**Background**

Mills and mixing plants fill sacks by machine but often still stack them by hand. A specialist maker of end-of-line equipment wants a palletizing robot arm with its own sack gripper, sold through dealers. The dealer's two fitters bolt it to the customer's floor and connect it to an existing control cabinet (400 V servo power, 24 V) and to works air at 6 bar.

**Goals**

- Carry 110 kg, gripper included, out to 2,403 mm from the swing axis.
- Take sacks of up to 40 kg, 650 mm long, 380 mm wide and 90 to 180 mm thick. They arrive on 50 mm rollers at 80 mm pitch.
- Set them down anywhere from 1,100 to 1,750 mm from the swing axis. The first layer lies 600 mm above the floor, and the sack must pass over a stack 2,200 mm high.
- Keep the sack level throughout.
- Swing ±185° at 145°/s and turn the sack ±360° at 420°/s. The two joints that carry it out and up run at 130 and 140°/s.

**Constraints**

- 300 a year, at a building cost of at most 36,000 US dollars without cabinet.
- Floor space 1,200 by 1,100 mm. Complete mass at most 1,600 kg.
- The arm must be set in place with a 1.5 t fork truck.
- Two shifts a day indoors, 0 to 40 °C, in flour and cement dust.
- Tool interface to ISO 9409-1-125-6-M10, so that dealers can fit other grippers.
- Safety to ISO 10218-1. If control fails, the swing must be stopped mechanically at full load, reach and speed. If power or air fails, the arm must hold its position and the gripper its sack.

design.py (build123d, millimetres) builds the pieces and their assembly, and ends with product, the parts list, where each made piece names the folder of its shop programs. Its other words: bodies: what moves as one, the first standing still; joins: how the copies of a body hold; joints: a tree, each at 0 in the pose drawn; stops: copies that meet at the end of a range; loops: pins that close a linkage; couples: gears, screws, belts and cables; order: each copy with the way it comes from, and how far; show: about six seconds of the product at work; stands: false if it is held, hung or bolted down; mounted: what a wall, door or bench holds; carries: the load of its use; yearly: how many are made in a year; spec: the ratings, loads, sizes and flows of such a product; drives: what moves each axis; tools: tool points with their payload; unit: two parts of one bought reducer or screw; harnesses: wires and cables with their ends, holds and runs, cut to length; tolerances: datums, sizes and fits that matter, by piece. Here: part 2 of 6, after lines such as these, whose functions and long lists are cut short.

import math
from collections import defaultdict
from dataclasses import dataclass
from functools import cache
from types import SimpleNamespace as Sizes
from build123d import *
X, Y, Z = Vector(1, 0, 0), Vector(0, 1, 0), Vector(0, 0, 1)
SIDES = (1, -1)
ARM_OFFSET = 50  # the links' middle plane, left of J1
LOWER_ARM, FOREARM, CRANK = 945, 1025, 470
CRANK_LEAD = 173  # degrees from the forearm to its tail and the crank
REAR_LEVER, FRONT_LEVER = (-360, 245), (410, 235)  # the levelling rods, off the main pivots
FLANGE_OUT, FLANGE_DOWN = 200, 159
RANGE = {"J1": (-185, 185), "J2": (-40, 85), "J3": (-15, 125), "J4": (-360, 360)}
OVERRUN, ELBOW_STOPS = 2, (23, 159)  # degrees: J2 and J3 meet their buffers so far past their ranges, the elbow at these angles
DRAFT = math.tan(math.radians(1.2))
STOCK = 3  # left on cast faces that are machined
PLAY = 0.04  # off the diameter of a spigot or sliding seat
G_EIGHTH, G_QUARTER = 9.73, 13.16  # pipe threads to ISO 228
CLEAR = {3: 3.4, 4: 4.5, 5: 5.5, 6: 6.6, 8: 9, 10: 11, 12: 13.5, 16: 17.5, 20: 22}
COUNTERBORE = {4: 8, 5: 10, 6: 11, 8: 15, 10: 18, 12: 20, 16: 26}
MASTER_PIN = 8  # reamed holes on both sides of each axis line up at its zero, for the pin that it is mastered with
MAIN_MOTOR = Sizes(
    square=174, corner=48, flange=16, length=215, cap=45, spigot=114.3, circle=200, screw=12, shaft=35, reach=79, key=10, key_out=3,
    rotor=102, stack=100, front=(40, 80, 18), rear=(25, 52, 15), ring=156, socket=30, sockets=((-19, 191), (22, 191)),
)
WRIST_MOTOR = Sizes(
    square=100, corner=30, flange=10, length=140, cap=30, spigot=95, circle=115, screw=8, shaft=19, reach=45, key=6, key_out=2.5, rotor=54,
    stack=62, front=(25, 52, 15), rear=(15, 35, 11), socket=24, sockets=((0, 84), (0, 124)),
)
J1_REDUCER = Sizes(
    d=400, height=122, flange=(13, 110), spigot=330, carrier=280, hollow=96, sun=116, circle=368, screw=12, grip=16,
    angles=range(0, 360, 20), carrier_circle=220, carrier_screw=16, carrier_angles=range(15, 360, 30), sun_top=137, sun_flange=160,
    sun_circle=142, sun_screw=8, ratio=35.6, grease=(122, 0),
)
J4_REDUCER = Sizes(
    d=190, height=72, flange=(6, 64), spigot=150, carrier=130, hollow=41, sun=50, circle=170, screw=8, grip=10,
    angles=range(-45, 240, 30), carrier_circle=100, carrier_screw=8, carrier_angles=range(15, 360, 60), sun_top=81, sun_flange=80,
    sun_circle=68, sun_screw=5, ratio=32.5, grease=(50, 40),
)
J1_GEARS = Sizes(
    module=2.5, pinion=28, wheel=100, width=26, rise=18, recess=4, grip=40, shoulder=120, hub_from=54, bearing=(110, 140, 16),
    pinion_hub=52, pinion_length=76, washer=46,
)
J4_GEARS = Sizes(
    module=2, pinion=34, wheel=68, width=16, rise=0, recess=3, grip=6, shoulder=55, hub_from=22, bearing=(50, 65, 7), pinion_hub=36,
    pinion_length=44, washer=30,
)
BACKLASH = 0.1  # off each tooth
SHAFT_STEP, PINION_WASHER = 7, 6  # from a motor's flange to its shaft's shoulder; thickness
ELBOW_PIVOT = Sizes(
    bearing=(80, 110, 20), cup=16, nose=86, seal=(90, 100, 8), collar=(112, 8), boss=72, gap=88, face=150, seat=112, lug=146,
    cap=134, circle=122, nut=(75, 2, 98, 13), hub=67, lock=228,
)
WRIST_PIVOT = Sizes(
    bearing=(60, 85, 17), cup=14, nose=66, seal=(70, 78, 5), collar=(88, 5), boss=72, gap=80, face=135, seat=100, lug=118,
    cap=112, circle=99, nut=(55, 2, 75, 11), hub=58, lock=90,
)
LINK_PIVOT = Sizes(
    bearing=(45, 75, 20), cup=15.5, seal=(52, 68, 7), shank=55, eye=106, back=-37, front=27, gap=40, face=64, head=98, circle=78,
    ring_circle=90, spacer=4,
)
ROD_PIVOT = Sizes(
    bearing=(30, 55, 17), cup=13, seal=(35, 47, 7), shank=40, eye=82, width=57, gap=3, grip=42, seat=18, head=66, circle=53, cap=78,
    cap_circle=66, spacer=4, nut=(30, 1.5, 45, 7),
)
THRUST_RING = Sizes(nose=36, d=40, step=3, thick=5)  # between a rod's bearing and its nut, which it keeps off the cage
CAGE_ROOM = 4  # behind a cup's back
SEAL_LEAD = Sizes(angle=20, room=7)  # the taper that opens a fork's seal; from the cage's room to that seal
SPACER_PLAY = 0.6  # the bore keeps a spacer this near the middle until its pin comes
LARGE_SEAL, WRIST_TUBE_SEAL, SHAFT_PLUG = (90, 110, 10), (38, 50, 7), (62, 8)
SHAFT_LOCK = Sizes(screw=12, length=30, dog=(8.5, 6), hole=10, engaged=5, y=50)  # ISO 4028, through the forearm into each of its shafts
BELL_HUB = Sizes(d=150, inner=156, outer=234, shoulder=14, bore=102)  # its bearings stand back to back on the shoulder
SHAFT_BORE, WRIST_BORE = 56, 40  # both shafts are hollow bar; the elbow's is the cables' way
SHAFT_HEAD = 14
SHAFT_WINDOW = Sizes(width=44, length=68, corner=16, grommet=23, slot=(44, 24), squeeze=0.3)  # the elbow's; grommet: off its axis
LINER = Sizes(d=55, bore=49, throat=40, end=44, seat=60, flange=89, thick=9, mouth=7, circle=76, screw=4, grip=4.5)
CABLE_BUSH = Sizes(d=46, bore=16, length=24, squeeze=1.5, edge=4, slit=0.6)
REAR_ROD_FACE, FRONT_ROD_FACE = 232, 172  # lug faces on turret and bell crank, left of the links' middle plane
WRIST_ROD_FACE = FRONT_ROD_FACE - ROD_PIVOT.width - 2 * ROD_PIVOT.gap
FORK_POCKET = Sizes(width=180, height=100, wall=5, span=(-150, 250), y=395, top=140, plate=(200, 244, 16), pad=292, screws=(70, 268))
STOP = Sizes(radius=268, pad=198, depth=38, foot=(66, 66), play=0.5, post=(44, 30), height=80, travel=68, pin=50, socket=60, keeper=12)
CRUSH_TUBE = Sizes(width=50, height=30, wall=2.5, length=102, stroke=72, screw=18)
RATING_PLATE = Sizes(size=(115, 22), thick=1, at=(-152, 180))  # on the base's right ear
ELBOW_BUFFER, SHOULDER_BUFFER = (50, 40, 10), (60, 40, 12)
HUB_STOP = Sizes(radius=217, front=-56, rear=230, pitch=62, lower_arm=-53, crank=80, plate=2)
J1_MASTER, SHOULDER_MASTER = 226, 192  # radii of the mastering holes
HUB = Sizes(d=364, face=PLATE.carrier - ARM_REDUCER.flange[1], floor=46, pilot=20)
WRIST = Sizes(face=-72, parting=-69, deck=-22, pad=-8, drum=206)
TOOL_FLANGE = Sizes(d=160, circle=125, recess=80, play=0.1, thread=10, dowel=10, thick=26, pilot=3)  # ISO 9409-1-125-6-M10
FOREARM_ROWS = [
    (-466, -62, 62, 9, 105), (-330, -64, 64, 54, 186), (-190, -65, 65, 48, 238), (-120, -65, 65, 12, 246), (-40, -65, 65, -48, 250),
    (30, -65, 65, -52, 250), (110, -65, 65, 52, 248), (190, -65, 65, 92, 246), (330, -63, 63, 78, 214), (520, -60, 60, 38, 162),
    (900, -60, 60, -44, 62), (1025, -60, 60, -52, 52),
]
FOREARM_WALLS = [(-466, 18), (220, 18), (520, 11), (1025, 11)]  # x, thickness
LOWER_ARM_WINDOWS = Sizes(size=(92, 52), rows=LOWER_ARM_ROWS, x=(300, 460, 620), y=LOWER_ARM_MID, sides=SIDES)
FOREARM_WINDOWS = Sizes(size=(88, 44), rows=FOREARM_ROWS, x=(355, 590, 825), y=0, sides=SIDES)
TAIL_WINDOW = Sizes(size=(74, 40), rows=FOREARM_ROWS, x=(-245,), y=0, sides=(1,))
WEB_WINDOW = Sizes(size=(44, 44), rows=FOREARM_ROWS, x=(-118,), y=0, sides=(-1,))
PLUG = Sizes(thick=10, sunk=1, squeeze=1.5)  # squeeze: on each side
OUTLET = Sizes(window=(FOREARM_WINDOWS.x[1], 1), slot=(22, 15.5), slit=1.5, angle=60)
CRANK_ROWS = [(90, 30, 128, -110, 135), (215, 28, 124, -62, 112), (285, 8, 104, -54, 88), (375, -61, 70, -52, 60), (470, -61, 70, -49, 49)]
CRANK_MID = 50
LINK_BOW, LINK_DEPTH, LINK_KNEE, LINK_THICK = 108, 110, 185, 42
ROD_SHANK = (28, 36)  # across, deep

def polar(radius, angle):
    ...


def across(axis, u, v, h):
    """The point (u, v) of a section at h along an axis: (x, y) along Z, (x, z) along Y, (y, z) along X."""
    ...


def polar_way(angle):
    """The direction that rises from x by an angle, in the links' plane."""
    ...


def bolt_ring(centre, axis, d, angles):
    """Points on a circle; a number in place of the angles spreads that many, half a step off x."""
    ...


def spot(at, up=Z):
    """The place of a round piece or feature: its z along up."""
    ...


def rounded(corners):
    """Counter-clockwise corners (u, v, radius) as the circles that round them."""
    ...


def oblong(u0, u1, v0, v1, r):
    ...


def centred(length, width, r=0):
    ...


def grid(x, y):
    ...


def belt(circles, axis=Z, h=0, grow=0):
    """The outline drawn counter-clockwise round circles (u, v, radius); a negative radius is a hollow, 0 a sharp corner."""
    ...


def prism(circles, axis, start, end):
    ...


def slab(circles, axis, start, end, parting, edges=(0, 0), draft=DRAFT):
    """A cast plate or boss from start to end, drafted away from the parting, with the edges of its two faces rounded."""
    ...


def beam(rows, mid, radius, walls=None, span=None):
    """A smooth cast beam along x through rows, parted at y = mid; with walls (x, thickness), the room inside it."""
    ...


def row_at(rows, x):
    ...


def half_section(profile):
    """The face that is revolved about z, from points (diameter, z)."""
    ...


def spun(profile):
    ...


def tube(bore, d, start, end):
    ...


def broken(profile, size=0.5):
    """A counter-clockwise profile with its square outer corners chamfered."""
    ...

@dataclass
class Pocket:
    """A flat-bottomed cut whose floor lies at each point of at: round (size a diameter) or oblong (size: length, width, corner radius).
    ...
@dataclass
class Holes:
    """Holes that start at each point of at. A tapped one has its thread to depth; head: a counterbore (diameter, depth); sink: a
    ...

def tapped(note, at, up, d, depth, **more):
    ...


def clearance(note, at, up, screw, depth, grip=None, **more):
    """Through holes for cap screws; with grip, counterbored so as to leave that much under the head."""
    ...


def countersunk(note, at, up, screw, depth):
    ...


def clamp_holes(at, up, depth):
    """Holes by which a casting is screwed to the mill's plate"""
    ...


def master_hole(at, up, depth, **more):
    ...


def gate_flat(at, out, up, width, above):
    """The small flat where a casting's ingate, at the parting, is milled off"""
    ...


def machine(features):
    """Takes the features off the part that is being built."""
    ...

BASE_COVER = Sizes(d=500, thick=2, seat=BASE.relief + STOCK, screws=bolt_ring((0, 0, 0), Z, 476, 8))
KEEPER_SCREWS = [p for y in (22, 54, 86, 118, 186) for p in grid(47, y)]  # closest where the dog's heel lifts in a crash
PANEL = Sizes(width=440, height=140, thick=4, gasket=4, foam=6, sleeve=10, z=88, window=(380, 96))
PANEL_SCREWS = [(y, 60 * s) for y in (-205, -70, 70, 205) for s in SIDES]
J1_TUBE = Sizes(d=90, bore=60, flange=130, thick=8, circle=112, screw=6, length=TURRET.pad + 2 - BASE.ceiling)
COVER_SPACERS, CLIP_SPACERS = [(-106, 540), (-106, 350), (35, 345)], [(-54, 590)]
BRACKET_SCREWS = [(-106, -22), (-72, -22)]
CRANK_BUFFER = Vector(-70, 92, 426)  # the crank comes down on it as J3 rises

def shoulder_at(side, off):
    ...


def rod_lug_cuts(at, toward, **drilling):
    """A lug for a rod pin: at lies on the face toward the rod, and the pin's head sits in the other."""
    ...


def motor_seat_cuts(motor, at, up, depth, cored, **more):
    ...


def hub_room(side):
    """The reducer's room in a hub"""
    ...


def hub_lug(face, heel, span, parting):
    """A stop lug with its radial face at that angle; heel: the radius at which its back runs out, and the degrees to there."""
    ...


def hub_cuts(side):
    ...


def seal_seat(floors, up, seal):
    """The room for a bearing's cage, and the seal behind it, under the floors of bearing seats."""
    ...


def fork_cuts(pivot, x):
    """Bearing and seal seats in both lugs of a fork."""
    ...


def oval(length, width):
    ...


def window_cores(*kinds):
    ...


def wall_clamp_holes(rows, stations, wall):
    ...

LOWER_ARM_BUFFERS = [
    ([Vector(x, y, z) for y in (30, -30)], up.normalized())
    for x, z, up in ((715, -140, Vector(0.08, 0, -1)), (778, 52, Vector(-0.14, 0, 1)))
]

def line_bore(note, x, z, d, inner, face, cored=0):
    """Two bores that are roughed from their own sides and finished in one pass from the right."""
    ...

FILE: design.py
def link_fork_cuts(x, z, stock=STOCK):
    p = LINK_PIVOT
    return [
        Pocket("seat of the pin's head", [(x, p.face, z)], Y, p.eye + 6, stock),
        Pocket("lug face", [(x, -p.face, z)], -Y, p.eye + 6),
        *line_bore("pin bore", x, z, p.shank, p.gap - 1, p.face),
        tapped("pin screws", bolt_ring((x, p.face, z), Y, p.circle, 4), Y, 6, 15),
    ]


CRANK_CUTS = [
    clamp_holes([(230, 121, -15), (230, 121, 55), (345, 82, -12), (345, 82, 25)], Y, 40),
    gate_flat((-HUB.d / 2, CRANK_MID, 0), -X, -Y, 30, 27),
    *hub_cuts(1),
    *link_fork_cuts(CRANK, 0, 9),
    master_hole((SHOULDER_MASTER, 124, 0), Y, 20, over=2),
]


def striker(place, half, width, depth, parting=0):
    """A pad that a buffer meets: its face lies on the place's z = 0."""
    outline = rounded([(-half, 0, 8), (half, 0, 8), (half + depth, depth, 6), (-half - depth, depth, 6)])
    return place * slab(outline, Y, -width / 2, width / 2, parting, (3, 3))


@cache
def crank_body():
    raised = Pos(shoulder_at(1, 0)) * Rot(0, RANGE["J3"][0] - OVERRUN - CRANK_LEAD, 0)
    with BuildPart() as body:
        add(beam(CRANK_ROWS, CRANK_MID, 12))
        add(slab([(0, 0, HUB.d / 2)], Y, 24, HUB.face + STOCK, CRANK_MID, (4, 0)))
        add(hub_lug(HUB_STOP.front - CRANK_LEAD + RANGE["J3"][1] + OVERRUN, (172, 42), (25, HUB.face - 3), CRANK_MID))
        add(striker(raised.inverse() * Pos(CRANK_BUFFER + Z * SHOULDER_BUFFER[1]), 28, 52, 20, CRANK_MID + ARM_OFFSET - CRANK_BUFFER.Y))
        add(slab([(CRANK, 0, LINK_PIVOT.eye / 2 + 1)], Y, -LINK_PIVOT.face - STOCK, LINK_PIVOT.face + 8, CRANK_MID))
    return body.part


@cache
def crank_room():
    gap = LINK_PIVOT.gap
    with BuildPart() as room:
        add(hub_room(1))
        fork = [(-121, -90), (80, -90), (80, 90), (-72, 90), (-72, 0)]  # its root slopes to clear the bowed link at full reach
        add(slab(rounded([(CRANK + x, z, 12) for x, z in fork]), Y, -gap, gap, 0, (8, 8), draft=0))
        for corners, floor in (
            ([(205, -42, 12), (285, -34, 12), (285, 66, 12), (205, 92, 12)], 84),
            ([(303, -33, 12), (360, -32, 12), (378, 40, 12), (303, 62, 12)], 50),
        ):
            add(slab(rounded(corners), Y, -80, floor, 0, (0, 8), draft=0))
    return room.part


def make_crank():
    with BuildPart() as crank:
        add(crank_body())
        add(crank_room(), mode=Mode.SUBTRACT)
        machine(CRANK_CUTS)
    return crank.part


# ================================================================ bowed link and forearm
LINK_FLOOR = -LINK_PIVOT.bearing[2] - LINK_PIVOT.spacer / 2
BOWED_LINK_CUTS = [
    clamp_holes([(x, LINK_THICK / 2, 48) for x in (80, LOWER_ARM - 80)] + [(430, LINK_THICK / 2, LINK_BOW)], Y, LINK_THICK),
    gate_flat((-LINK_PIVOT.eye / 2, 0, 0), -X, Y, 14, 30),
    Pocket("eye faces", [(x, LINK_PIVOT.front, 0) for x in (0, LOWER_ARM)], Y, LINK_PIVOT.eye + 6, cored=58),
    Pocket(
        "bearing seats", [(x, LINK_FLOOR, 0) for x in (0, LOWER_ARM)], Y, LINK_PIVOT.bearing[1], LINK_PIVOT.front - LINK_FLOOR, cored=58,
        fit=True,
    ),
    seal_seat([(x, LINK_FLOOR, 0) for x in (0, LOWER_ARM)], Y, LINK_PIVOT.seal),
    tapped(
        "retainer screws", [p for x in (0, LOWER_ARM) for p in bolt_ring((x, LINK_PIVOT.front, 0), Y, LINK_PIVOT.ring_circle, 4)], Y, 5, 16
    ),
]


def cast_bore(at, up, d):
    """The hole that the two halves of the mould leave in an eye that is bored to d."""
    return spot(at, up) * spun([(0, -50), (d - 5, -50), (d - 8, 0), (d - 5, 50), (0, 50)])


@cache
def bowed_link_body():
    p, outer, inner = LINK_PIVOT, LINK_BOW + LINK_DEPTH / 2, LINK_BOW - LINK_DEPTH / 2
    knees = (LINK_KNEE + 35, LOWER_ARM - LINK_KNEE - 35)
    outline = [(0, 0, 44), *((x, inner - 130, -130) for x in knees), (LOWER_ARM, 0, 44), *((x, outer - 150, 150) for x in knees[::-1])]
    with BuildPart() as body:
        add(slab(outline, Y, -LINK_THICK / 2, LINK_THICK / 2, 0, (6, 6)))
        add(slab([(LOWER_ARM / 2, z, 3.5) for z in (inner + 10, outer - 10)], Y, -LINK_THICK / 2 - 2, LINK_THICK / 2 + 2, 0, (1.5, 1.5)))  # seam
        for x in (0, LOWER_ARM):
            add(slab([(x, 0, p.eye / 2)], Y, p.back, p.front + STOCK, 0, (3, 0)))
            add(cast_bore(X * x, Y, p.seal[1]), mode=Mode.SUBTRACT)
    return body.part


def make_bowed_link():
    with BuildPart() as link:
        add(bowed_link_body())
        machine(BOWED_LINK_CUTS)
    return link.part


TAIL = polar(CRANK, CRANK_LEAD)


def forearm_top(x, y):
    """A point of the forearm's back, right of the parting, and the way that it faces there."""
    top, ahead = (row_at(FOREARM_ROWS, x + step)[4] for step in (0, 1))
    return Vector(x, y, top + 1.5 * DRAFT * y), Vector(top - ahead, -1.5 * DRAFT, 1).normalized()


def lock_screw(x, pivot):
    """Where the screw that keeps a shaft from turning enters the forearm, and the way out."""
    out = polar_way(pivot.lock)
    return Vector(x, SHAFT_LOCK.y, 0) + out * (pivot.hub - 1), out


FOREARM_CLIP, FOREARM_BACK = forearm_top(728, -34)
INNER_CLIP, INNER_CLIP_UP = Vector(298, 10, 120), polar_way(70)  # a boss inside, which faces the first window on top
FOREARM_PIVOTS = ((0, ELBOW_PIVOT), (FOREARM, WRIST_PIVOT))
FOREARM_CUTS = [
    *wall_clamp_holes(FOREARM_ROWS, (-300, 150, 700, 900), FOREARM_WALLS[0][1]),
    gate_flat((0, 0, -ELBOW_PIVOT.hub), -Z, Y, 22, 72),
    tapped("clip screw", [FOREARM_CLIP], FOREARM_BACK, 6, FOREARM_WALLS[-1][1] + 2, through=True, jig=True),
    tapped("inner clip screw", [INNER_CLIP], INNER_CLIP_UP, 6, 14, jig=True),
    *link_fork_cuts(*TAIL),
    *(cut for x, p in FOREARM_PIVOTS for at, out in [lock_screw(x, p)] for cut in (
        *(Pocket("boss face", [(x, side * p.boss, 0)], Y * side, p.lug, cored=p.bearing[0] - 10) for side in SIDES),
        *line_bore("shaft bore", x, 0, p.bearing[0], 34, p.boss, p.bearing[0] - 10),
        tapped("lock screw", [at], out, SHAFT_LOCK.screw, 32, through=True, over=2, jig=True),
    )),
]


def elbow_striker(angle, buffers, depth):
    """The pad that meets a pair of the lower arm's buffers at that elbow angle."""
    (_, foot), up = buffers
    return striker(Rot(0, angle - 180, 0) * spot(foot + up * ELBOW_BUFFER[1] - Vector(LOWER_ARM, foot.Y), up), 26, 108, depth)


@cache
def forearm_body():
    with BuildPart() as body:
        add(beam(FOREARM_ROWS, 0, 16))
        add([elbow_striker(*stop) for stop in zip(ELBOW_STOPS, LOWER_ARM_BUFFERS, (26, 64))])
        for x, z, radius, face in (*((x, 0, p.hub, p.boss) for x, p in FOREARM_PIVOTS), (*TAIL, LINK_PIVOT.eye / 2 + 1, LINK_PIVOT.face)):
            add(slab([(x, z, radius)], Y, -face - STOCK, face + STOCK, 0))
    return body.part


@cache
def forearm_room():
    gap = LINK_PIVOT.gap
    with BuildPart() as room:
        add(beam(FOREARM_ROWS, 0, 8, FOREARM_WALLS, (-345, 955)))
        add([prism([(0, 0, 62)], Y, *sorted((35 * side, 56 * side))) for side in SIDES], mode=Mode.SUBTRACT)
        add(slab([(FOREARM, 0, 42), (930, 5, 32)], Y, -35, 35, 0, (5, 5)))
        add(slab([(0, 0, 48)], Y, -35, 35, 0, (5, 5)))
        for x, p in FOREARM_PIVOTS:
            add(slab([(x, 0, p.bearing[0] / 2 - 2.5)], Y, -110, 110, 0))
        add(window_cores(FOREARM_WINDOWS, TAIL_WINDOW, WEB_WINDOW))
        add(spot(INNER_CLIP, INNER_CLIP_UP) * slab([(0, 0, 11)], Z, -30, 0, -30, draft=0.12), mode=Mode.SUBTRACT)
        add(slab(rounded([(-560, -40, 12), (-355, -40, 12), (-395, 200, 12), (-560, 200, 12)]), Y, -gap, gap, 0, (8, 8)))
    return room.part


def make_forearm():
    with BuildPart() as arm:
        add(forearm_body())
        add(forearm_room(), mode=Mode.SUBTRACT)
        machine(FOREARM_CUTS)
    return arm.part


# ================================================================ levelling linkage
BELL_RIGHT, BELL_MID, BELL_LEFT = 177, 201, 225
BELL_WEB, BELL_CENTRE = BELL_MID - BELL_RIGHT, (BELL_HUB.inner + BELL_HUB.outer) / 2
HOOD_SCREWS, GUARD_SCREWS = [(100, 57), (-168, 114)], [(-165, 152), (-272, 205)]


def along(lever, distance):
    return tuple(v * distance / math.hypot(*lever) for v in lever)


BELL_CRANK_CUTS = [
    clamp_holes([across(Y, *along(FRONT_LEVER, s), BELL_RIGHT + BELL_WEB) for s in (190, 360)], Y, BELL_WEB),
    clamp_holes([across(Y, *along(REAR_LEVER, s), BELL_LEFT) for s in (250, 335)], Y, BELL_WEB),
    gate_flat((0, BELL_MID, -BELL_HUB.d / 2), -Z, Y, 18, 36),
    *(cut for side, face in ((1, BELL_HUB.outer), (-1, BELL_HUB.inner)) for cut in (
        Pocket("hub face", [Y * face], Y * side, BELL_HUB.d + 6, cored=92),
        Pocket(
            "bearing seat", [Y * (BELL_CENTRE + side * BELL_HUB.shoulder / 2)], Y * side, ELBOW_PIVOT.bearing[1],
            (BELL_HUB.outer - BELL_HUB.inner - BELL_HUB.shoulder) / 2, cored=92, fit=True,
        ),
    )),
    Pocket("shoulder", [Y * (BELL_CENTRE - BELL_HUB.shoulder / 2 - 1)], Y, BELL_HUB.bore, BELL_HUB.shoulder + 1, cored=92),
    tapped("hood screws", [(x, BELL_LEFT, z) for x, z in HOOD_SCREWS], Y, 6, 14),
    tapped("guard screws", [(x, BELL_LEFT, z) for x, z in GUARD_SCREWS], Y, 6, 12),
    *rod_lug_cuts((REAR_LEVER[0], REAR_ROD_FACE, REAR_LEVER[1]), Y),
    *rod_lug_cuts((FRONT_LEVER[0], FRONT_ROD_FACE, FRONT_LEVER[1]), -Y),
]


@cache
def bell_crank_body():
    mid, half = BELL_MID, BELL_LEFT - BELL_MID
    with BuildPart() as body:
        add(slab([(0, 0, 70), (*FRONT_LEVER, 44), (0, 215, -115), (*REAR_LEVER, 44)], Y, mid - half, mid + half, mid, (5, 5)))
        add(slab([(0, 0, BELL_HUB.d / 2)], Y, BELL_HUB.inner - STOCK, BELL_HUB.outer + STOCK, mid))
        add(slab([(*REAR_LEVER, 47)], Y, mid - half - 2, REAR_ROD_FACE + STOCK, mid))
        add(slab([(*FRONT_LEVER, 47)], Y, FRONT_ROD_FACE - STOCK, mid + half + 2, mid))
        front, rear = ([(*along(lever, 185), 45), (*along(lever, math.hypot(*lever) - 88), 35)] for lever in (FRONT_LEVER, REAR_LEVER))
        add(slab(front, Y, BELL_RIGHT + BELL_WEB, mid + 30, mid + 30, (5, 0), draft=0.1), mode=Mode.SUBTRACT)
        add(slab(rear, Y, mid - 30, BELL_LEFT - BELL_WEB, mid - 30, (0, 5), draft=0.1), mode=Mode.SUBTRACT)
        add(cast_bore(Y * mid, Y, BELL_HUB.bore), mode=Mode.SUBTRACT)
    return body.part


def make_bell_crank():
    with BuildPart() as crank:
        add(bell_crank_body())
        machine(BELL_CRANK_CUTS)
    return crank.part


def rod_eye_cuts(x, side):
    """An eye whose bearings go in from that side."""
    p, up, half = ROD_PIVOT, Y * side, ROD_PIVOT.width / 2
    floor = p.seat - p.gap - half
    return [
        Pocket("eye face", [X * x + up * half], up, p.eye + 6, cored=38),
        Pocket("bearing seat", [X * x + up * floor], up, p.bearing[1], half - floor, cored=38, fit=True),
        seal_seat([X * x + up * floor], up, p.seal),
        tapped("cap screws", bolt_ring(X * x + up * half, Y, p.cap_circle, 4), up, 5, 14),
    ]


def rod_clamping(length):
    return [
        clamp_holes([(x, ROD_SHANK[0] / 2, 0) for x in (65, 110, length - 110, length - 65)], Y, ROD_SHANK[0]),
        gate_flat((-ROD_PIVOT.eye / 2, 0, 0), -X, Y, 12, 29),
    ]


CHANNEL = Sizes(start=175, end=835, seat=38, screws=(200, 810), width=48, depth=34, thick=3)  # on the rear rod, from its foot
REAR_ROD_CUTS = [
    *rod_clamping(LOWER_ARM),
    *rod_eye_cuts(0, 1),
    *rod_eye_cuts(LOWER_ARM, 1),
    Pocket("channel seats", [(x, CHANNEL.seat, 0) for x in CHANNEL.screws], Y, 36),
    tapped("channel screws", [(x, CHANNEL.seat, 0) for x in CHANNEL.screws], Y, 6, 15),
]
FRONT_ROD_CUTS = [*rod_clamping(FOREARM), *rod_eye_cuts(0, -1), *rod_eye_cuts(FOREARM, 1)]


@cache
def rod_body(length, sides, bosses=()):
    (thick, deep), half = ROD_SHANK, ROD_PIVOT.width / 2
    neck = [(110, -deep / 2 - 300, -300), (length - 110, -deep / 2 - 300, -300)]
    with BuildPart() as body:
        add(slab([(0, 0, 34), *neck, (length, 0, 34), *((x, -z, r) for x, z, r in neck[::-1])], Y, -thick / 2, thick / 2, 0, (6, 6)))
        for x, side in zip((0, length), sides):
            add(
                slab(
                    [(x, 0, ROD_PIVOT.eye / 2)], Y, -half - STOCK * (side < 0), half + STOCK * (side > 0), 0,
                    (3 * (side > 0), 3 * (side < 0)),
                )
            )
            add(cast_bore(X * x, Y * side, ROD_PIVOT.seal[1]), mode=Mode.SUBTRACT)
        for x in bosses:
            add(slab([(x, 0, 11)], Y, 5, CHANNEL.seat + STOCK, 0))
    return body.part


REAR_ROD, FRONT_ROD = (LOWER_ARM, (1, 1), CHANNEL.screws), (FOREARM, (-1, 1))


def make_rear_rod():
    with BuildPart() as rod:
        add(rod_body(*REAR_ROD))
        machine(REAR_ROD_CUTS)
    return rod.part


def make_front_rod():
    with BuildPart() as rod:
        add(rod_body(*FRONT_ROD))
        machine(FRONT_ROD_CUTS)
    return rod.part


# ================================================================ wrist housing
J4_AXIS = (FLANGE_OUT, -ARM_OFFSET)
J4_MOTOR = (FLANGE_OUT, -ARM_OFFSET - J4_GEARS.module * (J4_GEARS.pinion + J4_GEARS.wheel) / 2)
J4_CARRIER = WRIST.face - J4_REDUCER.flange[1]
J4_GEAR_Z = J4_CARRIER + J4_REDUCER.sun_top - J4_GEARS.recess
J4_BEARING_Z = J4_GEAR_Z + J4_GEARS.hub_from
WRIST_GREASE = [(J4_AXIS[0] + 58 * side, J4_AXIS[1] + 15, WRIST.deck) for side in SIDES]  # inlet and vent; the outlet is in the flange
WRIST_CLIP = Vector(175, J4_MOTOR[1] - 56, -40)
UNION = Sizes(
    d=52, height=66, flange=80, thick=6, rotor=29.5, bearing=42, key=(17, 6), spigot=18, screws=bolt_ring((0, 0, 0), Z, 66, (45, 225)),
    ports=(22, 50),
)
WRIST_CUTS = [
    clamp_holes([(x, y, -48) for x, y in ((95, -5), (95, 20), (95, 45), (125, 45), (155, 54), (255, 52))], Z, 21),
    clamp_holes([(160, 100, 90), (255, 100, 150), (365, 100, 130), (322, 100, 40)], Y, 34),
    gate_flat((FLANGE_OUT, J4_MOTOR[1] - 58, WRIST.parting), -Y, -Z, 40, 2),
    Pocket("reducer face", [(*J4_AXIS, WRIST.face)], -Z, 204, cored=142),
    Pocket("reducer pilot and gear room", [(*J4_AXIS, J4_BEARING_Z)], -Z, J4_REDUCER.spigot, J4_BEARING_Z - WRIST.face, cored=42, fit=True),
    Pocket(
        "centre gear bearing", [(*J4_AXIS, J4_BEARING_Z + J4_GEARS.bearing[2])], -Z, J4_GEARS.bearing[1], J4_GEARS.bearing[2], cored=42,
        fit=True,
    ),
    Pocket("relief", [(*J4_AXIS, J4_BEARING_Z + J4_GEARS.bearing[2] + 2)], -Z, 61, 2, cored=42),
    tapped("reducer screws", bolt_ring((*J4_AXIS, WRIST.face), Z, J4_REDUCER.circle, J4_REDUCER.angles), -Z, 8, 18),
    Pocket("motor and centre pads", [(FLANGE_OUT, -110, WRIST.pad)], Z, (122, 220, 20)),
    Pocket("tube seal", [(*J4_AXIS, WRIST.pad - WRIST_TUBE_SEAL[2])], Z, *WRIST_TUBE_SEAL[1:], cored=42, fit=True),
    master_hole((J4_AXIS[0] + WRIST.drum / 2, J4_AXIS[1], -50), X, 14, jig=True),
    *motor_seat_cuts(WRIST_MOTOR, (*J4_MOTOR, WRIST.pad), Z, 8, 80),
    tapped("grease ways", WRIST_GREASE, Z, 6, WRIST.deck - J4_BEARING_Z, through=True),
    tapped("union screws", [Vector(*J4_AXIS, WRIST.pad) + at for at in UNION.screws], Z, 5, 12),
    Pocket("side of the motor pad", [(J4_MOTOR[0], WRIST_CLIP.Y, WRIST_CLIP.Z)], -Y, (124, 80, 10)),
    tapped("clip screw", [WRIST_CLIP], -Y, 6, 14),
    *fork_cuts(WRIST_PIVOT, 0),
    *rod_lug_cuts((FRONT_LEVER[0], WRIST_ROD_FACE, FRONT_LEVER[1]), Y),
]


@cache
def wrist_body():
    low, p, (mx, my) = WRIST.parting, WRIST_PIVOT, J4_MOTOR
    with BuildPart() as body:
        add(slab([(100, -36, 26), (274, -38, 24), (*FRONT_LEVER, 43), (105, 48, 28)], Y, 66, 100, 0, (5, 5), draft=0))
        add(prism(rounded([(168, 62, 14), (298, 50, 14), (356, 192, 14)]), Y, 60, 110), mode=Mode.SUBTRACT)
        add(slab([(*FRONT_LEVER, 47)], Y, 63, WRIST_ROD_FACE + STOCK, 0, draft=0))
        add(slab([(0, 0, 55), (110, -50, 16), (274, -50, 16), (130, 20, 30)], Y, p.gap + 2, 130, 0, (6, 6), draft=0))
        add(
            slab(rounded([(72, -46, 10), (222, -46, 10), (128, 32, 10), (72, 34, 10)]), Y, 104, 140, 0, (5, 0), draft=0), mode=Mode.SUBTRACT
        )
        add(slab([(0, 0, 55), (105, -50, 16), (150, -46, 20)], Y, -130, -p.gap - 2, 0, (6, 6), draft=0))
        for side in SIDES:
            add(prism([(0, 0, p.lug / 2)], Y, *sorted((side * p.gap, side * (p.face + STOCK)))))
        add(slab(rounded([(78, -122, 10), (200, -122, 10), (288, -30, 20), (288, 116, 10), (78, 96, 10)]), Z, low, -48, low, (0, 4)))
        add(slab([(*J4_AXIS, WRIST.drum / 2), (mx, my, 54)], Z, low, WRIST.deck, low, (0, 8)))
        add(slab([(*J4_AXIS, 98)], Z, WRIST.face - STOCK, low, low))
        add(slab(oblong(mx - 56, mx + 56, my - 58, my + 56, 16), Z, low, WRIST.pad + STOCK, low))
        add(slab([(*J4_AXIS, 42)], Z, -30, WRIST.pad + STOCK, low))
        add(prism(rounded([(-10, -52, 0), (72, -52, 0), (72, 48, 0)]), X, 268, 282))
    return body.part


@cache
def wrist_room():
    """The gear case"""
    ceiling = J4_BEARING_Z - STOCK
    with BuildPart() as room:
        add(Pos(*J4_AXIS) * spun([(0, -110), (142, -110), (144, WRIST.parting), (143, ceiling), (45, ceiling), (42, 20), (0, 20)]))
        add(slab([(*J4_MOTOR, 42)], Z, -62, 20, -100, (3, 0)))
        add(prism([(0, 0, WRIST_PIVOT.seal[1] / 2 - 4)], Y, -150, 150))
    return room.part


def make_wrist_housing():
    with BuildPart() as housing:
        add(wrist_body())
        add(wrist_room(), mode=Mode.SUBTRACT)
        machine(WRIST_CUTS)
    return housing.part


# ================================================================ turned pieces: profiles as (diameter, z)
@dataclass
class Turned:
    """cuts: what is drilled or milled after turning; mouth: the radius that rounds the upper end of its bore."""

    profile: list
    cuts: list = ()
    thread: Sizes = None
    mouth: float = 0


def turned(piece):
    with BuildPart() as part:
        revolve(half_section(broken(piece.profile)), Axis.Z)
        if r := piece.mouth:
            bore, top = max(piece.profile, key=lambda p: (p[1], -p[0]))
            flare = rounded([(0, top - r - 1, 0), (bore / 2, top - r - 1, 0), (bore / 2, top, r), (bore, top, 0), (0, top + r, 0)])
            revolve(Face(belt(flare, Y)), Axis.Z, mode=Mode.SUBTRACT)
        if t := piece.thread:
            revolve(half_section(tube(t.root, t.d, t.end, t.shoulder)), Axis.Z, mode=Mode.SUBTRACT)
        machine(piece.cuts)
    return part.part


def nut_thread(d, pitch, tip, shoulder):
    """An outside thread that ends in a relief before its shoulder."""
    return Sizes(
        d=d, pitch=pitch, tip=tip, end=shoulder + math.copysign(2 * pitch, tip - shoulder), shoulder=shoulder, root=d - 1.6 * pitch
    )


def slip(d):
    """A shaft that is pushed through bearings of that bore."""
    return d - 0.02


def fork_shaft(pivot, bore, neck, head, length, cable_cuts=()):
    """Its lock screw enters from +y. One that cables run in has a seat for a plug at its threaded end."""
    (d, pitch, _, height), shoulder, journal = pivot.nut, 1 - pivot.seat - pivot.bearing[2], slip(pivot.bearing[0])
    tip, (plug, deep) = shoulder - height - 3, SHAFT_PLUG
    mouth = [(bore, tip + deep), (plug, tip + deep), (plug, tip)] if cable_cuts else [(bore, tip)]
    top = neck + length
    profile = [*mouth, (d, tip), (d, shoulder), (journal, shoulder), (journal, neck), (head, neck), (head, top), (bore, top)]
    lock = Holes("lock screw", [(0, journal / 2, SHAFT_LOCK.y)], Y, SHAFT_LOCK.hole, SHAFT_LOCK.engaged, jig=True)
    return Turned(profile, [*cable_cuts, lock], nut_thread(d, pitch, tip, shoulder))


def sleeve(pivot, d, length):
    return Turned(tube(pivot.bearing[0] + PLAY, d, 0, length))


def fork_sleeve(pivot):
    """Its collar spreads the nut's force, 40 kN at the elbow and 30 kN at the wrist, to about 10 MPa on the forearm's aluminium. Its
    nose enters the seal from the air side, and the taper behind it opens the lip."""
    bore, track, nose, (collar, thick) = pivot.bearing[0] + PLAY, pivot.seal[0], pivot.nose, pivot.collar
    length, taper = pivot.seat - pivot.boss, (track - nose) / 2 / math.tan(math.radians(SEAL_LEAD.angle))
    neck = length - CAGE_ROOM
    return Turned([
        (bore, 0), (collar, 0), (collar, thick), (track, thick), (track, neck - taper), (nose, neck), (nose, length), (bore, length)
    ])


def thrust_ring(r=THRUST_RING):
    bore = ROD_PIVOT.bearing[0] + PLAY
    return Turned([(bore, 0), (r.nose, 0), (r.nose, r.step), (r.d, r.step), (r.d, r.thick), (bore, r.thick)])


def bell_spacer():
    """Its collar lies in the hub's shoulder, between the bearings' cages."""
    bore, d, collar, length = ELBOW_PIVOT.bearing[0] + PLAY, ELBOW_PIVOT.seal[0] + 1, BELL_HUB.bore - SPACER_PLAY, BELL_HUB.shoulder
    near, far = CAGE_ROOM, length - CAGE_ROOM
    return Turned([(bore, 0), (d, 0), (d, near), (collar, near), (collar, far), (d, far), (d, length), (bore, length)])


def cover(d, thick, seat, spigot, bore, circle, count, floor, hole=0):
    """A cap or, with a hole in the floor of its bore, a retaining ring; its flange stands on z = 0."""
    inside = [(hole, thick), (hole, floor), (bore, floor)]
    profile = [(bore, -spigot), (seat - 2 * PLAY, -spigot), (seat - 2 * PLAY, 0), (d, 0), (d, thick), *inside]
    return Turned(profile, [countersunk("screws", bolt_ring((0, 0, thick), Z, circle, count), Z, 5, thick)])


def link_pin(p=LINK_PIVOT):
    journal, track, land, top, end = slip(p.bearing[0]), slip(p.seal[0]), slip(p.shank), p.face + CAP, BUSH_FLOOR + 2
    profile = [
        (0, end), (journal, end), (journal, -LINK_FLOOR), (track, -LINK_FLOOR), (track, p.gap - 2), (land, p.gap - 2), (land, p.face),
        (p.head, p.face), (p.head, top), (0, top),
    ]
    return Turned(
        profile,
        [
            clearance("screws", bolt_ring((0, 0, top), Z, p.circle, 4), Z, 6, CAP, grip=4),
            tapped("bush screw", [(0, 0, end)], -Z, 12, 30, jig=True),
        ],
    )


def link_bush(p=LINK_PIVOT):
    track, land, bore, end = slip(p.seal[0]), slip(p.shank), p.bearing[0], -p.face
    return Turned([
        (COUNTERBORE[12], end), (land, end), (land, 2 - p.gap), (track, 2 - p.gap), (track, LINK_FLOOR), (bore, LINK_FLOOR),
        (bore, BUSH_FLOOR), (CLEAR[12], BUSH_FLOOR), (CLEAR[12], BUSH_SEAT), (COUNTERBORE[12], BUSH_SEAT),
    ])


def rod_pin(p=ROD_PIVOT):
    """The bearings pass over its thread, whose crests are turned to 6g."""
    (d, pitch, _, _), journal, track, land, back = p.nut, slip(p.bearing[0]), slip(p.seal[0]), slip(p.shank), -p.grip - CAP
    crest, shoulder = d - 0.1, ROD_NUT - 2
    profile = [
        (0, back), (p.head, back), (p.head, -p.grip), (land, -p.grip), (land, 0), (track, 0), (track, p.seat), (journal, p.seat),
        (journal, shoulder + 1.5), (crest, shoulder + 1.8), (crest, ROD_TIP), (0, ROD_TIP),
    ]
    cuts = [countersunk("screws", bolt_ring((0, 0, back), Z, p.circle, 4), -Z, 5, CAP), tapped("puller", [Z * back], -Z, 12, 18, jig=True)]
    return Turned(profile, cuts, nut_thread(d, pitch, ROD_TIP, shoulder))


def tool_flange(f=TOOL_FLANGE, r=J4_REDUCER):
    seat = f.thick - f.pilot
    profile = [
        (f.recess, 0), (f.d, 0), (f.d, f.thick), (r.carrier, f.thick), (r.carrier, seat), (J4_TUBE.flange, seat),
        (J4_TUBE.flange, seat - J4_TUBE.thick), (J4_TUBE.bore, seat - J4_TUBE.thick), (J4_TUBE.bore, 7), (f.recess, 7),
    ]
    return Turned(profile, [
        tapped("tool screws", bolt_ring((0, 0, 0), Z, f.circle, TOOL_SCREWS), -Z, f.thread, 14, jig=True),
        Holes("tool dowel", [TOOL_DOWEL], -Z, f.dowel, 11, reamed=True, jig=True),
        Holes("grease way", [(*polar(*r.grease), seat)], Z, 5, seat - FLANGE_DRAIN[0].Z, jig=True),
        Holes("grease way", FLANGE_DRAIN[:1], FLANGE_DRAIN[1], 6, f.d / 2 - r.grease[0] + 3, jig=True),
        tapped("grease outlet", FLANGE_DRAIN[:1], FLANGE_DRAIN[1], G_EIGHTH, 11, jig=True),
        master_hole((0, f.d / 2, f.thick / 2), Y, 8, jig=True),
        clearance("carrier screws", bolt_ring((0, 0, 0), Z, r.carrier_circle, r.carrier_angles), -Z, r.carrier_screw, seat, jig=True),
        *(
            Pocket(
                "counterbores", bolt_ring((0, 0, seat - 10), Z, r.carrier_circle, r.carrier_angles[k::2]), -Z, COUNTERBORE[r.carrier_screw],
                seat - 10,
            )
            for k in (0, 1)
        ),
    ])


def elbow_liner(s=LINER):
    """Drawn where it sits in the elbow's shaft."""
    top, bush = LINER_SEAT + s.thick, s.seat + CABLE_BUSH.length
    profile = [
        (s.throat, s.end), (s.d, s.end), (s.d, LINER_SEAT), (s.flange, LINER_SEAT), (s.flange, top), (s.bore, top), (s.bore, bush + 10),
        (CABLE_BUSH.d, bush), (CABLE_BUSH.d, s.seat), (s.throat, s.seat),
    ]
    holes = clearance("screws", [at + Z * s.thick for at in LINER_THREADS.at], Z, s.screw, s.thick, grip=s.grip)
    return Turned(profile, [holes], mouth=s.mouth)


def cable_tube(t, flange_play=0, flare=0):
    """flare: its mouths widen where the cables sweep round them."""
    d, flange = slip(t.d), t.flange - flange_play
    throat = [(t.bore, t.length - flare), (t.bore, flare - t.thick)] if flare else []
    return [(t.bore + flare, -t.thick), (flange, -t.thick), (flange, 0), (d, 0), (d, t.length), (t.bore + flare, t.length), *throat]


# Shafts, pins
CAP = 9  # thickness of caps and pin heads
BUSH_FLOOR, BUSH_SEAT = -46, -52
ROD_STACK = ROD_PIVOT.seat + 2 * ROD_PIVOT.bearing[2] + ROD_PIVOT.spacer
ROD_NUT, ROD_EYE = ROD_STACK + THRUST_RING.thick, ROD_PIVOT.gap + ROD_PIVOT.width
ROD_TIP = ROD_NUT + ROD_PIVOT.nut[3] + 1
BELL_START, BELL_END = (BELL_CENTRE + side * (BELL_HUB.shoulder / 2 + ELBOW_PIVOT.bearing[2]) for side in (-1, 1))
J4_TUBE = Sizes(d=38, bore=30, flange=56, thick=4, length=WRIST.pad + 2 - J4_CARRIER)
TOOL_SCREWS, TOOL_DOWEL = range(0, 360, 60), Vector(0, TOOL_FLANGE.circle / 2, 0)
FLANGE_DRAIN = [Vector(*polar(radius, J4_REDUCER.grease[1]), z) for radius, z in ((TOOL_FLANGE.d / 2, TOOL_FLANGE.thick / 2), (1, 0))]
LINER_SEAT = BELL_END + SHAFT_HEAD
LINER_THREADS = tapped("liner screws", bolt_ring(Z * LINER_SEAT, Z, LINER.circle, 4), Z, LINER.screw, 8, jig=True)

ELBOW_SHAFT = fork_shaft(ELBOW_PIVOT, SHAFT_BORE, BELL_END, LARGE_SEAL[0], SHAFT_HEAD, [
    Pocket("cable window", [(0, -12, 0)], -Y, (SHAFT_WINDOW.width, SHAFT_WINDOW.length, SHAFT_WINDOW.corner), 28), LINER_THREADS
])
WRIST_SHAFT = fork_shaft(WRIST_PIVOT, WRIST_BORE, WRIST_PIVOT.seat + WRIST_PIVOT.bearing[2], 72, 10)
# One sleeve or spacer of each pivot is faced to the measured stack, which sets the preload; all are drawn at nominal length
ELBOW_SLEEVE, WRIST_SLEEVE, ROD_RING = fork_sleeve(ELBOW_PIVOT), fork_sleeve(WRIST_PIVOT), thrust_ring()
LINK_SPACER, ROD_SPACER = (sleeve(p, p.bearing[1] - SPACER_PLAY, p.spacer) for p in (LINK_PIVOT, ROD_PIVOT))
BELL_SLEEVE, BELL_SPACER = sleeve(ELBOW_PIVOT, LARGE_SEAL[0], BELL_START - ELBOW_PIVOT.seat - ELBOW_PIVOT.bearing[2]), bell_spacer()
ELBOW_CAP, WRIST_CAP = (cover(p.cap, CAP, p.bearing[1], 4, p.bearing[1] - 8, p.circle, 6, floor=2) for p in (ELBOW_PIVOT, WRIST_PIVOT))
ROD_CAP = cover(ROD_PIVOT.cap, CAP + 4, ROD_PIVOT.bearing[1], ROD_EYE - ROD_STACK, 48, ROD_PIVOT.cap_circle, 4, floor=ROD_TIP + 1 - ROD_EYE)
LINK_RETAINER = cover(
    104, CAP, LINK_PIVOT.bearing[1], LINK_PIVOT.front + LINK_FLOOR, LINK_PIVOT.seal[1], LINK_PIVOT.ring_circle, 4, floor=CAP - 3, hole=60
)
LINK_PIN, LINK_BUSH, ROD_PIN, FLANGE, ELBOW_LINER = link_pin(), link_bush(), rod_pin(), tool_flange(), elbow_liner()
BASE_TUBE = Turned(
    cable_tube(J1_TUBE, flare=12),
    [clearance("screws", bolt_ring((0, 0, -J1_TUBE.thick), Z, J1_TUBE.circle, 4), -Z, J1_TUBE.screw, J1_TUBE.thick, jig=True)],
)
WRIST_TUBE = Turned(cable_tube(J4_TUBE, PLAY))
# The post is flat, so that the pin pushes it squarely all along its arc.
DOG_FOOT, DOG_PASS = STOP.depth - STOP.play, (20, 90)
STOP_DOG_CUTS = [
    Pocket(note, [out * side * (post + DOG_PASS[0]) / 2 + Z * DOG_FOOT for side in SIDES], Z, (*size, 10), STOP.height - DOG_FOOT)
    for note, out, post, size in zip(("post's sides", "post's faces"), (X, Y), STOP.post, (DOG_PASS, DOG_PASS[::-1]))
]
STOP_PIN = Turned(broken(tube(0, STOP.pin + 0.06, 0, 2 * STOP.socket), 1.5))


def make_elbow_shaft():
    return turned(ELBOW_SHAFT)


def make_elbow_liner():
    return turned(ELBOW_LINER)


def make_wrist_shaft():
    return turned(WRIST_SHAFT)


def make_elbow_sleeve():
    return turned(ELBOW_SLEEVE)


def make_wrist_sleeve():
    return turned(WRIST_SLEEVE)


def make_bell_spacer():
    return turned(BELL_SPACER)


def make_link_spacer():
    return turned(LINK_SPACER)


def make_rod_spacer():
    return turned(ROD_SPACER)


def make_rod_thrust_ring():
    return turned(ROD_RING)


def make_elbow_cap():
    return turned(ELBOW_CAP)


def make_wrist_cap():
    return turned(WRIST_CAP)


def make_rod_cap():
    return turned(ROD_CAP)


def make_bell_sleeve():
    return turned(BELL_SLEEVE)


def make_link_retainer():
    return turned(LINK_RETAINER)


def make_link_pin():
    return turned(LINK_PIN)


def make_link_bush():
    return turned(LINK_BUSH)


def make_rod_pin():
    return turned(ROD_PIN)


def make_tool_flange():
    return turned(FLANGE)


def make_base_tube():
    return turned(BASE_TUBE)


def make_wrist_tube():
    """Its keyway turns the rotary union."""
    with BuildPart() as part:
        revolve(half_section(broken(WRIST_TUBE.profile)), Axis.Z)
        Box(*UNION.key, 3 * J4_TUBE.length, align=(Align.MIN, Align.CENTER, Align.CENTER), mode=Mode.SUBTRACT)
    return part.part


def make_stop_dog():
    with BuildPart() as dog:
        Box(*STOP.foot, STOP.height, align=(Align.CENTER, Align.CENTER, Align.MIN))
        machine(STOP_DOG_CUTS)
    return dog.part


def make_stop_pin():
    return turned(STOP_PIN)


def box_tube(width, height, wall, start, end, cuts=()):
    """A hollow section along z."""
    with BuildPart() as part:
        with BuildSketch(Plane.XY.offset(start)):
            RectangleRounded(width, height, 2 * wall)
            RectangleRounded(width - 2 * wall, height - 2 * wall, wall, mode=Mode.SUBTRACT)
        extrude(amount=end - start)
        machine(cuts)
    return part.part


# The holes for screw and driver also start the first fold.
CRUSH_TUBE_CUTS = [
    Holes(note, [(0, side * CRUSH_TUBE.height / 2, CRUSH_TUBE.screw)], Y * side, d, CRUSH_TUBE.wall, through=True, jig=True)
    for note, side, d in (("screw", -1, CLEAR[6]), ("driver", 1, 13))
]


def make_crush_buffer():
    return box_tube(CRUSH_TUBE.width, CRUSH_TUBE.height, CRUSH_TUBE.wall, 0, CRUSH_TUBE.length, CRUSH_TUBE_CUTS)


# ================================================================ spur gears, 20 degree involute
def gear_face(module, teeth):
    """The outline of a gear with one tooth on +x."""
    pitch, pressure = module * teeth / 2, math.radians(20)
    base, root, tip = pitch * math.cos(pressure), pitch - 1.25 * module, pitch + module

    def half_angle(r):
        roll = math.acos(min(base / r, 1))
        return math.degrees((math.pi * module - 2 * BACKLASH) / (4 * pitch) + math.tan(pressure) - pressure - math.tan(roll) + roll)

    radii, edges = [root + (tip - root) * k / 6 for k in range(7)], []
    for middle in (360 * k / teeth for k in range(teeth)):
        rising, falling = ([Vector(polar(r, middle + side * half_angle(r))) for r in radii] for side in (-1, 1))
        edges += [
            Edge.make_spline(rising),
            Edge.make_three_point_arc(rising[-1], polar(tip, middle), falling[-1]),
            Edge.make_spline(falling[::-1]),
            Edge.make_three_point_arc(falling[0], polar(root, middle + 180 / teeth), polar(root, middle + 360 / teeth - half_angle(root))),
        ]
    return Face(Wire(edges))


def centre_gear_blank(g, r):
    tip, top, hub, end = g.module * (g.wheel + 2), g.rise + g.width, g.bearing[0], g.hub_from + g.bearing[2]
    foot = [(r.sun_flange + 16, 0), (r.sun_flange + 16, g.rise)] if g.rise else []
    profile = [
        (r.sun_flange, 0), *foot, (tip, g.rise), (tip, top), (g.shoulder, top), (g.shoulder, g.hub_from), (hub, g.hub_from), (hub, end),
        (r.hollow, end), (r.hollow, g.recess), (r.sun_flange, g.recess),
    ]
    return Turned(
        profile,
        [
            clearance(
                "screws", bolt_ring((0, 0, top), Z, r.sun_circle, 6), Z, r.sun_screw, top - g.recess, grip=g.grip,
                jig=g.grip == top - g.recess,
            )
        ],
    )


def washer_seat(g, motor):
    """The height in a pinion of its washer's seat."""
    return g.pinion_length + SHAFT_STEP - motor.reach - 0.5


def pinion_blank(g, motor):
    """A screw and washer draw its hub against the shoulder of the motor's shaft."""
    tip, face, seat = g.module * (g.pinion + 2), g.width + 2, washer_seat(g, motor)
    return Turned([
        (g.washer + 0.5, 0), (tip, 0), (tip, face), (g.pinion_hub, face), (g.pinion_hub, g.pinion_length), (motor.shaft, g.pinion_length),
        (motor.shaft, seat), (g.washer + 0.5, seat),
    ])


def pinion_washer(g):
    return Turned(tube(0, g.washer, 0, PINION_WASHER), [countersunk("screw", [Z * PINION_WASHER], Z, 8, PINION_WASHER)])


def spur_gear(blank, module, teeth, motor=None):
    with BuildPart() as gear:
        revolve(half_section(broken(blank.profile)), Axis.Z)
        extrude(gear_face(module, teeth), amount=100, both=True, mode=Mode.INTERSECT)
        if motor:  # keyway to DIN 6885
            Box(keyway_depth(motor), motor.key, 200, align=(Align.MIN, Align.CENTER, Align.CENTER), mode=Mode.SUBTRACT)
        machine(blank.cuts)
    return gear.part


def keyway_depth(motor):
    return motor.shaft / 2 + motor.key_out + 0.3


J1_WHEEL, J4_WHEEL = centre_gear_blank(J1_GEARS, J1_REDUCER), centre_gear_blank(J4_GEARS, J4_REDUCER)
J1_PINION, J4_PINION = pinion_blank(J1_GEARS, MAIN_MOTOR), pinion_blank(J4_GEARS, WRIST_MOTOR)
J1_WASHER, J4_WASHER = pinion_washer(J1_GEARS), pinion_washer(J4_GEARS)


def make_j1_pinion_washer():
    return turned(J1_WASHER)


def make_j4_pinion_washer():
    return turned(J4_WASHER)


def make_j1_centre_gear():
    return spur_gear(J1_WHEEL, J1_GEARS.module, J1_GEARS.wheel)


def make_j1_pinion():
    return spur_gear(J1_PINION, J1_GEARS.module, J1_GEARS.pinion, MAIN_MOTOR)


def make_j4_centre_gear():
    return spur_gear(J4_WHEEL, J4_GEARS.module, J4_GEARS.wheel)


def make_j4_pinion():
    return spur_gear(J4_PINION, J4_GEARS.module, J4_GEARS.pinion, WRIST_MOTOR)


# ================================================================ plates and sheet metal
@dataclass
class Sheet:
    """A plate on z = 0. holes: (x, y, diameter) and windows are cut with the outline; cuts are machined after.

    flanges: (start, end, height, holes) bent square from that stretch of the outline, upward or, with a negative height, downward,
    at an inner radius of one thickness; their holes are (along the edge, height, diameter).
    """

    outline: list
    thick: float
    holes: list = ()
    windows: list = ()
    flanges: list = ()
    cuts: list = ()


def sheet(piece):
    t = piece.thick
    with BuildPart() as part:
        with BuildSketch() as blank:
            add(Face(belt(piece.outline)))
            for window in [*piece.windows, *([(x, y, d / 2)] for x, y, d in piece.holes)]:
                add(Face(belt(window)), mode=Mode.SUBTRACT)
        extrude(blank.sketch, amount=t, dir=Z)
        for start, end, height, holes in piece.flanges:
            edge, up = Vector(end) - Vector(start), Z * math.copysign(1, height)
            out, foot = edge.normalized().cross(Z), Vector(start) + Z * t * (height < 0)
            section = rounded([(-1, 0, 0), (2 * t, 0, 2 * t), (2 * t, abs(height), 0), (t, abs(height), 0), (t, t, t), (-1, t, 0)])
            add(Solid.extrude(Plane(foot, x_dir=out, z_dir=out.cross(up)) * Face(belt(section)), edge))
            machine([Holes("hole", [foot + edge.normalized() * s + up * h + out * 2 * t], out, d, t, through=True) for s, h, d in holes])
        machine(piece.cuts)
    return part.part


# The connector panel is seen from outside: x to the right, y up.
POWER_SOCKET = Sizes(at=(-148, 0), body=(34, 82), flange=(43, 113), screws=(16, 51.5))  # housing size 16B
SIGNAL_SOCKET = Sizes(at=(-88, 0), body=(34, 59), flange=(43, 93), screws=(16, 41.5))  # housing size 10B
BATTERY = Sizes(at=(60, -4), body=(72, 72), flange=(100, 80), screws=(43, 0), depth=70)
FITTINGS, FITTING_FLANGE, SOCKET_OUT, SOCKET_IN = (POWER_SOCKET, SIGNAL_SOCKET, BATTERY), 6, 29, 21
AIR_INLET, PANEL_EARTH = (150, 30), (178, 30)
BOARD = Sizes(size=(84, 70), thick=1.6, screws=(37, 30), at=(-23, 0), spacer=10)
CONNECTOR_PANEL = Sheet(
    centred(PANEL.width, PANEL.height, 6), PANEL.thick,
    holes=[*((x, y, CLEAR[6]) for x, y in PANEL_SCREWS), (*AIR_INLET, 16.5)],
    windows=[[(part.at[0] + u, part.at[1] + v, r) for u, v, r in centred(part.body[0] + 1, part.body[1] + 1, 2)] for part in FITTINGS],
    cuts=[
        tapped(note, [Vector(at) + Z * PANEL.thick * (up == Z) for at in places], up, d, PANEL.thick, through=True, jig=True)
        for note, places, up, d in (
            ("fittings", [Vector(part.at) + Vector(p) for part in FITTINGS for p in grid(*part.screws)], Z, 4),
            ("earth screw", [PANEL_EARTH], Z, 6),
            ("board spacers", [Vector(BOARD.at) + Vector(v, u) for u, v in grid(*BOARD.screws)], -Z, 3),
        )
    ])
# The foam gasket is drawn as cut; sleeves on the screws stop it at a third squeezed
PANEL_GASKET = Sheet(
    CONNECTOR_PANEL.outline, PANEL.foam, [(x, y, PANEL.sleeve - 0.4) for x, y in PANEL_SCREWS], [centred(*PANEL.window, 12)]
)
KEEPER_SLOT = STOP.travel + CRUSH_TUBE.stroke + STOP.post[1] / 2 + 12  # to each side: the tube packs solid before the post gets there
STOP_KEEPER = Sheet(
    centred(122, 430, 22), STOP.keeper, [(STOP.radius - J1_MASTER, 0, MASTER_PIN + 4)], [centred(STOP.post[0] + 2, 2 * KEEPER_SLOT, 5)],
    cuts=[countersunk("screws", [(*p, STOP.keeper) for p in KEEPER_SCREWS], Z, 10, STOP.keeper)],
)
RATING_BLANK = Sheet(centred(*RATING_PLATE.size, 2), RATING_PLATE.thick)
# The bright plate that the lower arm's front buffers stand on; its x points away from the shoulder.
BUFFER_PLATE = Sheet(
    rounded([(-32, -70, 4), (-14, -70, 4), (-6, -64, 6), (35, -64, 10), (35, 64, 10), (-6, 64, 6), (-14, 70, 4), (-32, 70, 4)]),
    HUB_STOP.plate, [(0, side * HUB_STOP.pitch / 2, CLEAR[SHOULDER_BUFFER[2]]) for side in SIDES],
)
BASE_COVER_PLATE = Sheet([(0, 0, BASE_COVER.d / 2)], BASE_COVER.thick, [(at.X, at.Y, CLEAR[6]) for at in BASE_COVER.screws])
FORK_PLATE_END = FORK_POCKET.y + FORK_POCKET.width / 2 - 20
FORK_PLATE = Sheet(
    oblong(-FORK_POCKET.plate[0] / 2, FORK_POCKET.plate[0] / 2, FORK_POCKET.plate[1], FORK_PLATE_END, 10), FORK_POCKET.plate[2],
    [(side * FORK_POCKET.screws[0], FORK_POCKET.screws[1], CLEAR[16]) for side in SIDES],
)
# The guard keeps the cables' loop at the elbow out of the linkage.
LOOP_GUARD = Sheet(
    rounded([
        (-290, 198, 8), (-178, 138, 20), (-120, 138, 20), (-90, 160, 20), (-2, 160, 8), (-70, 245, 90), (-180, 268, 160), (-290, 245, 14)
    ]), 2, [(*p, CLEAR[6]) for p in GUARD_SCREWS],
)
BASE_SPACER, COVER_SPACER, CLIP_SPACER = 90, 60, 30
TURRET_COVER = Sheet(
    rounded([(-122, 340, 0), (-104, 322, 0), (55, 322, 0), (55, 385, 6), (-42, 385, 14), (-42, 615, 6), (-122, 615, 0)]), 2,
    [(*p, CLEAR[6]) for p in COVER_SPACERS], flanges=[((-122, 615), (-122, 340), 48, []), ((-104, 322), (55, 322), 48, [])],
)
# The bracket stands on the turret and holds the bundle on J1's axis, so that three quarters of a metre of it takes the twist.
BRACKET = Sizes(y=-48, thick=6, foot=(-122, -56), ear=(-29, 200, 236), clip=(-84, 182))
TRUNK_CLIP, TRUNK_TOP = 30, sum(BRACKET.ear[1:]) / 2
BRACKET_FOOT = [(x, 2 * BRACKET.thick) for x in BRACKET.foot]
BRACKET_EAR = [(BRACKET.ear[0], height) for height in BRACKET.ear[1:]]
CABLE_BRACKET = Sheet(
    rounded([*((*p, 0) for p in BRACKET_FOOT), (-32, 110, 30), *((*p, 0) for p in BRACKET_EAR), (-86, BRACKET.ear[2], 10)]),
    BRACKET.thick,
    flanges=[
        (*BRACKET_FOOT, -48, [(x - BRACKET.foot[0], y - BRACKET.y + BRACKET.thick, CLEAR[8]) for x, y in BRACKET_SCREWS]),
        (*BRACKET_EAR, -42, []),
    ],
    cuts=[
        tapped("trunk clip", [(-TRUNK_CLIP / 2 - 2, TRUNK_TOP, BRACKET.y + TRUNK_CLIP / 2 + 11)], X, 6, BRACKET.thick, through=True, jig=True),
        tapped("branch clip", [(*BRACKET.clip, 0)], -Z, 6, BRACKET.thick, through=True, jig=True),
    ])


def make_connector_panel():
    return sheet(CONNECTOR_PANEL)


def make_panel_gasket():
    return sheet(PANEL_GASKET)


def make_stop_keeper():
    return sheet(STOP_KEEPER)


def make_rating_plate():
    return sheet(RATING_BLANK)


def make_buffer_plate():
    return sheet(BUFFER_PLATE)


def window_plug(windows, *slots):
    """Drawn as cut, larger than its window."""
    return Sheet(oval(*(size + 2 * PLUG.squeeze for size in windows.size)), PLUG.thick, windows=slots)


LOWER_ARM_PLUG, FOREARM_PLUG, TAIL_PLUG, WEB_PLUG = map(window_plug, (LOWER_ARM_WINDOWS, FOREARM_WINDOWS, TAIL_WINDOW, WEB_WINDOW))
OUTLET_GROMMET = window_plug(FOREARM_WINDOWS, oval(*OUTLET.slot), [(x, 0, OUTLET.slit / 2) for x in (0, FOREARM_WINDOWS.size[0] / 2 + 3)])
SHAFT_GROMMET = Sheet(
    [(u, v, r + SHAFT_WINDOW.squeeze) for u, v, r in centred(SHAFT_WINDOW.length, SHAFT_WINDOW.width, SHAFT_WINDOW.corner)], PLUG.thick,
    windows=[oval(*SHAFT_WINDOW.slot)],
)


def make_lower_arm_plug():
    return sheet(LOWER_ARM_PLUG)


def make_forearm_plug():
    return sheet(FOREARM_PLUG)


def make_tail_plug():
    return sheet(TAIL_PLUG)


def make_web_plug():
    return sheet(WEB_PLUG)


def make_shaft_grommet():
    return sheet(SHAFT_GROMMET)


def make_outlet_grommet():
    return sheet(OUTLET_GROMMET)


def make_base_cover():
    return sheet(BASE_COVER_PLATE)


def make_fork_pocket():
    return box_tube(FORK_POCKET.width, FORK_POCKET.height, FORK_POCKET.wall, *FORK_POCKET.span)


def make_fork_pocket_plate():
    return sheet(FORK_PLATE)


def make_loop_guard():
    return sheet(LOOP_GUARD)


CHANNEL_CUTS = [Holes(note, [(x, y, 0) for x in CHANNEL.screws], up, d, CHANNEL.thick, through=True, jig=True)
                for note, y, up, d in (("clip screws", 0, -Y, CLEAR[6]), ("driver holes", CHANNEL.depth, Y, 13))]


def channel_section():
    """(y, z): one leg lies on the rod's bosses, and the back is below."""
    depth, t, top, back = CHANNEL.depth, CHANNEL.thick, 12, 12 - CHANNEL.width
    return [(0, top), (0, back), (depth, back), (depth, top), (depth - t, top), (depth - t, back + t), (t, back + t), (t, top)]
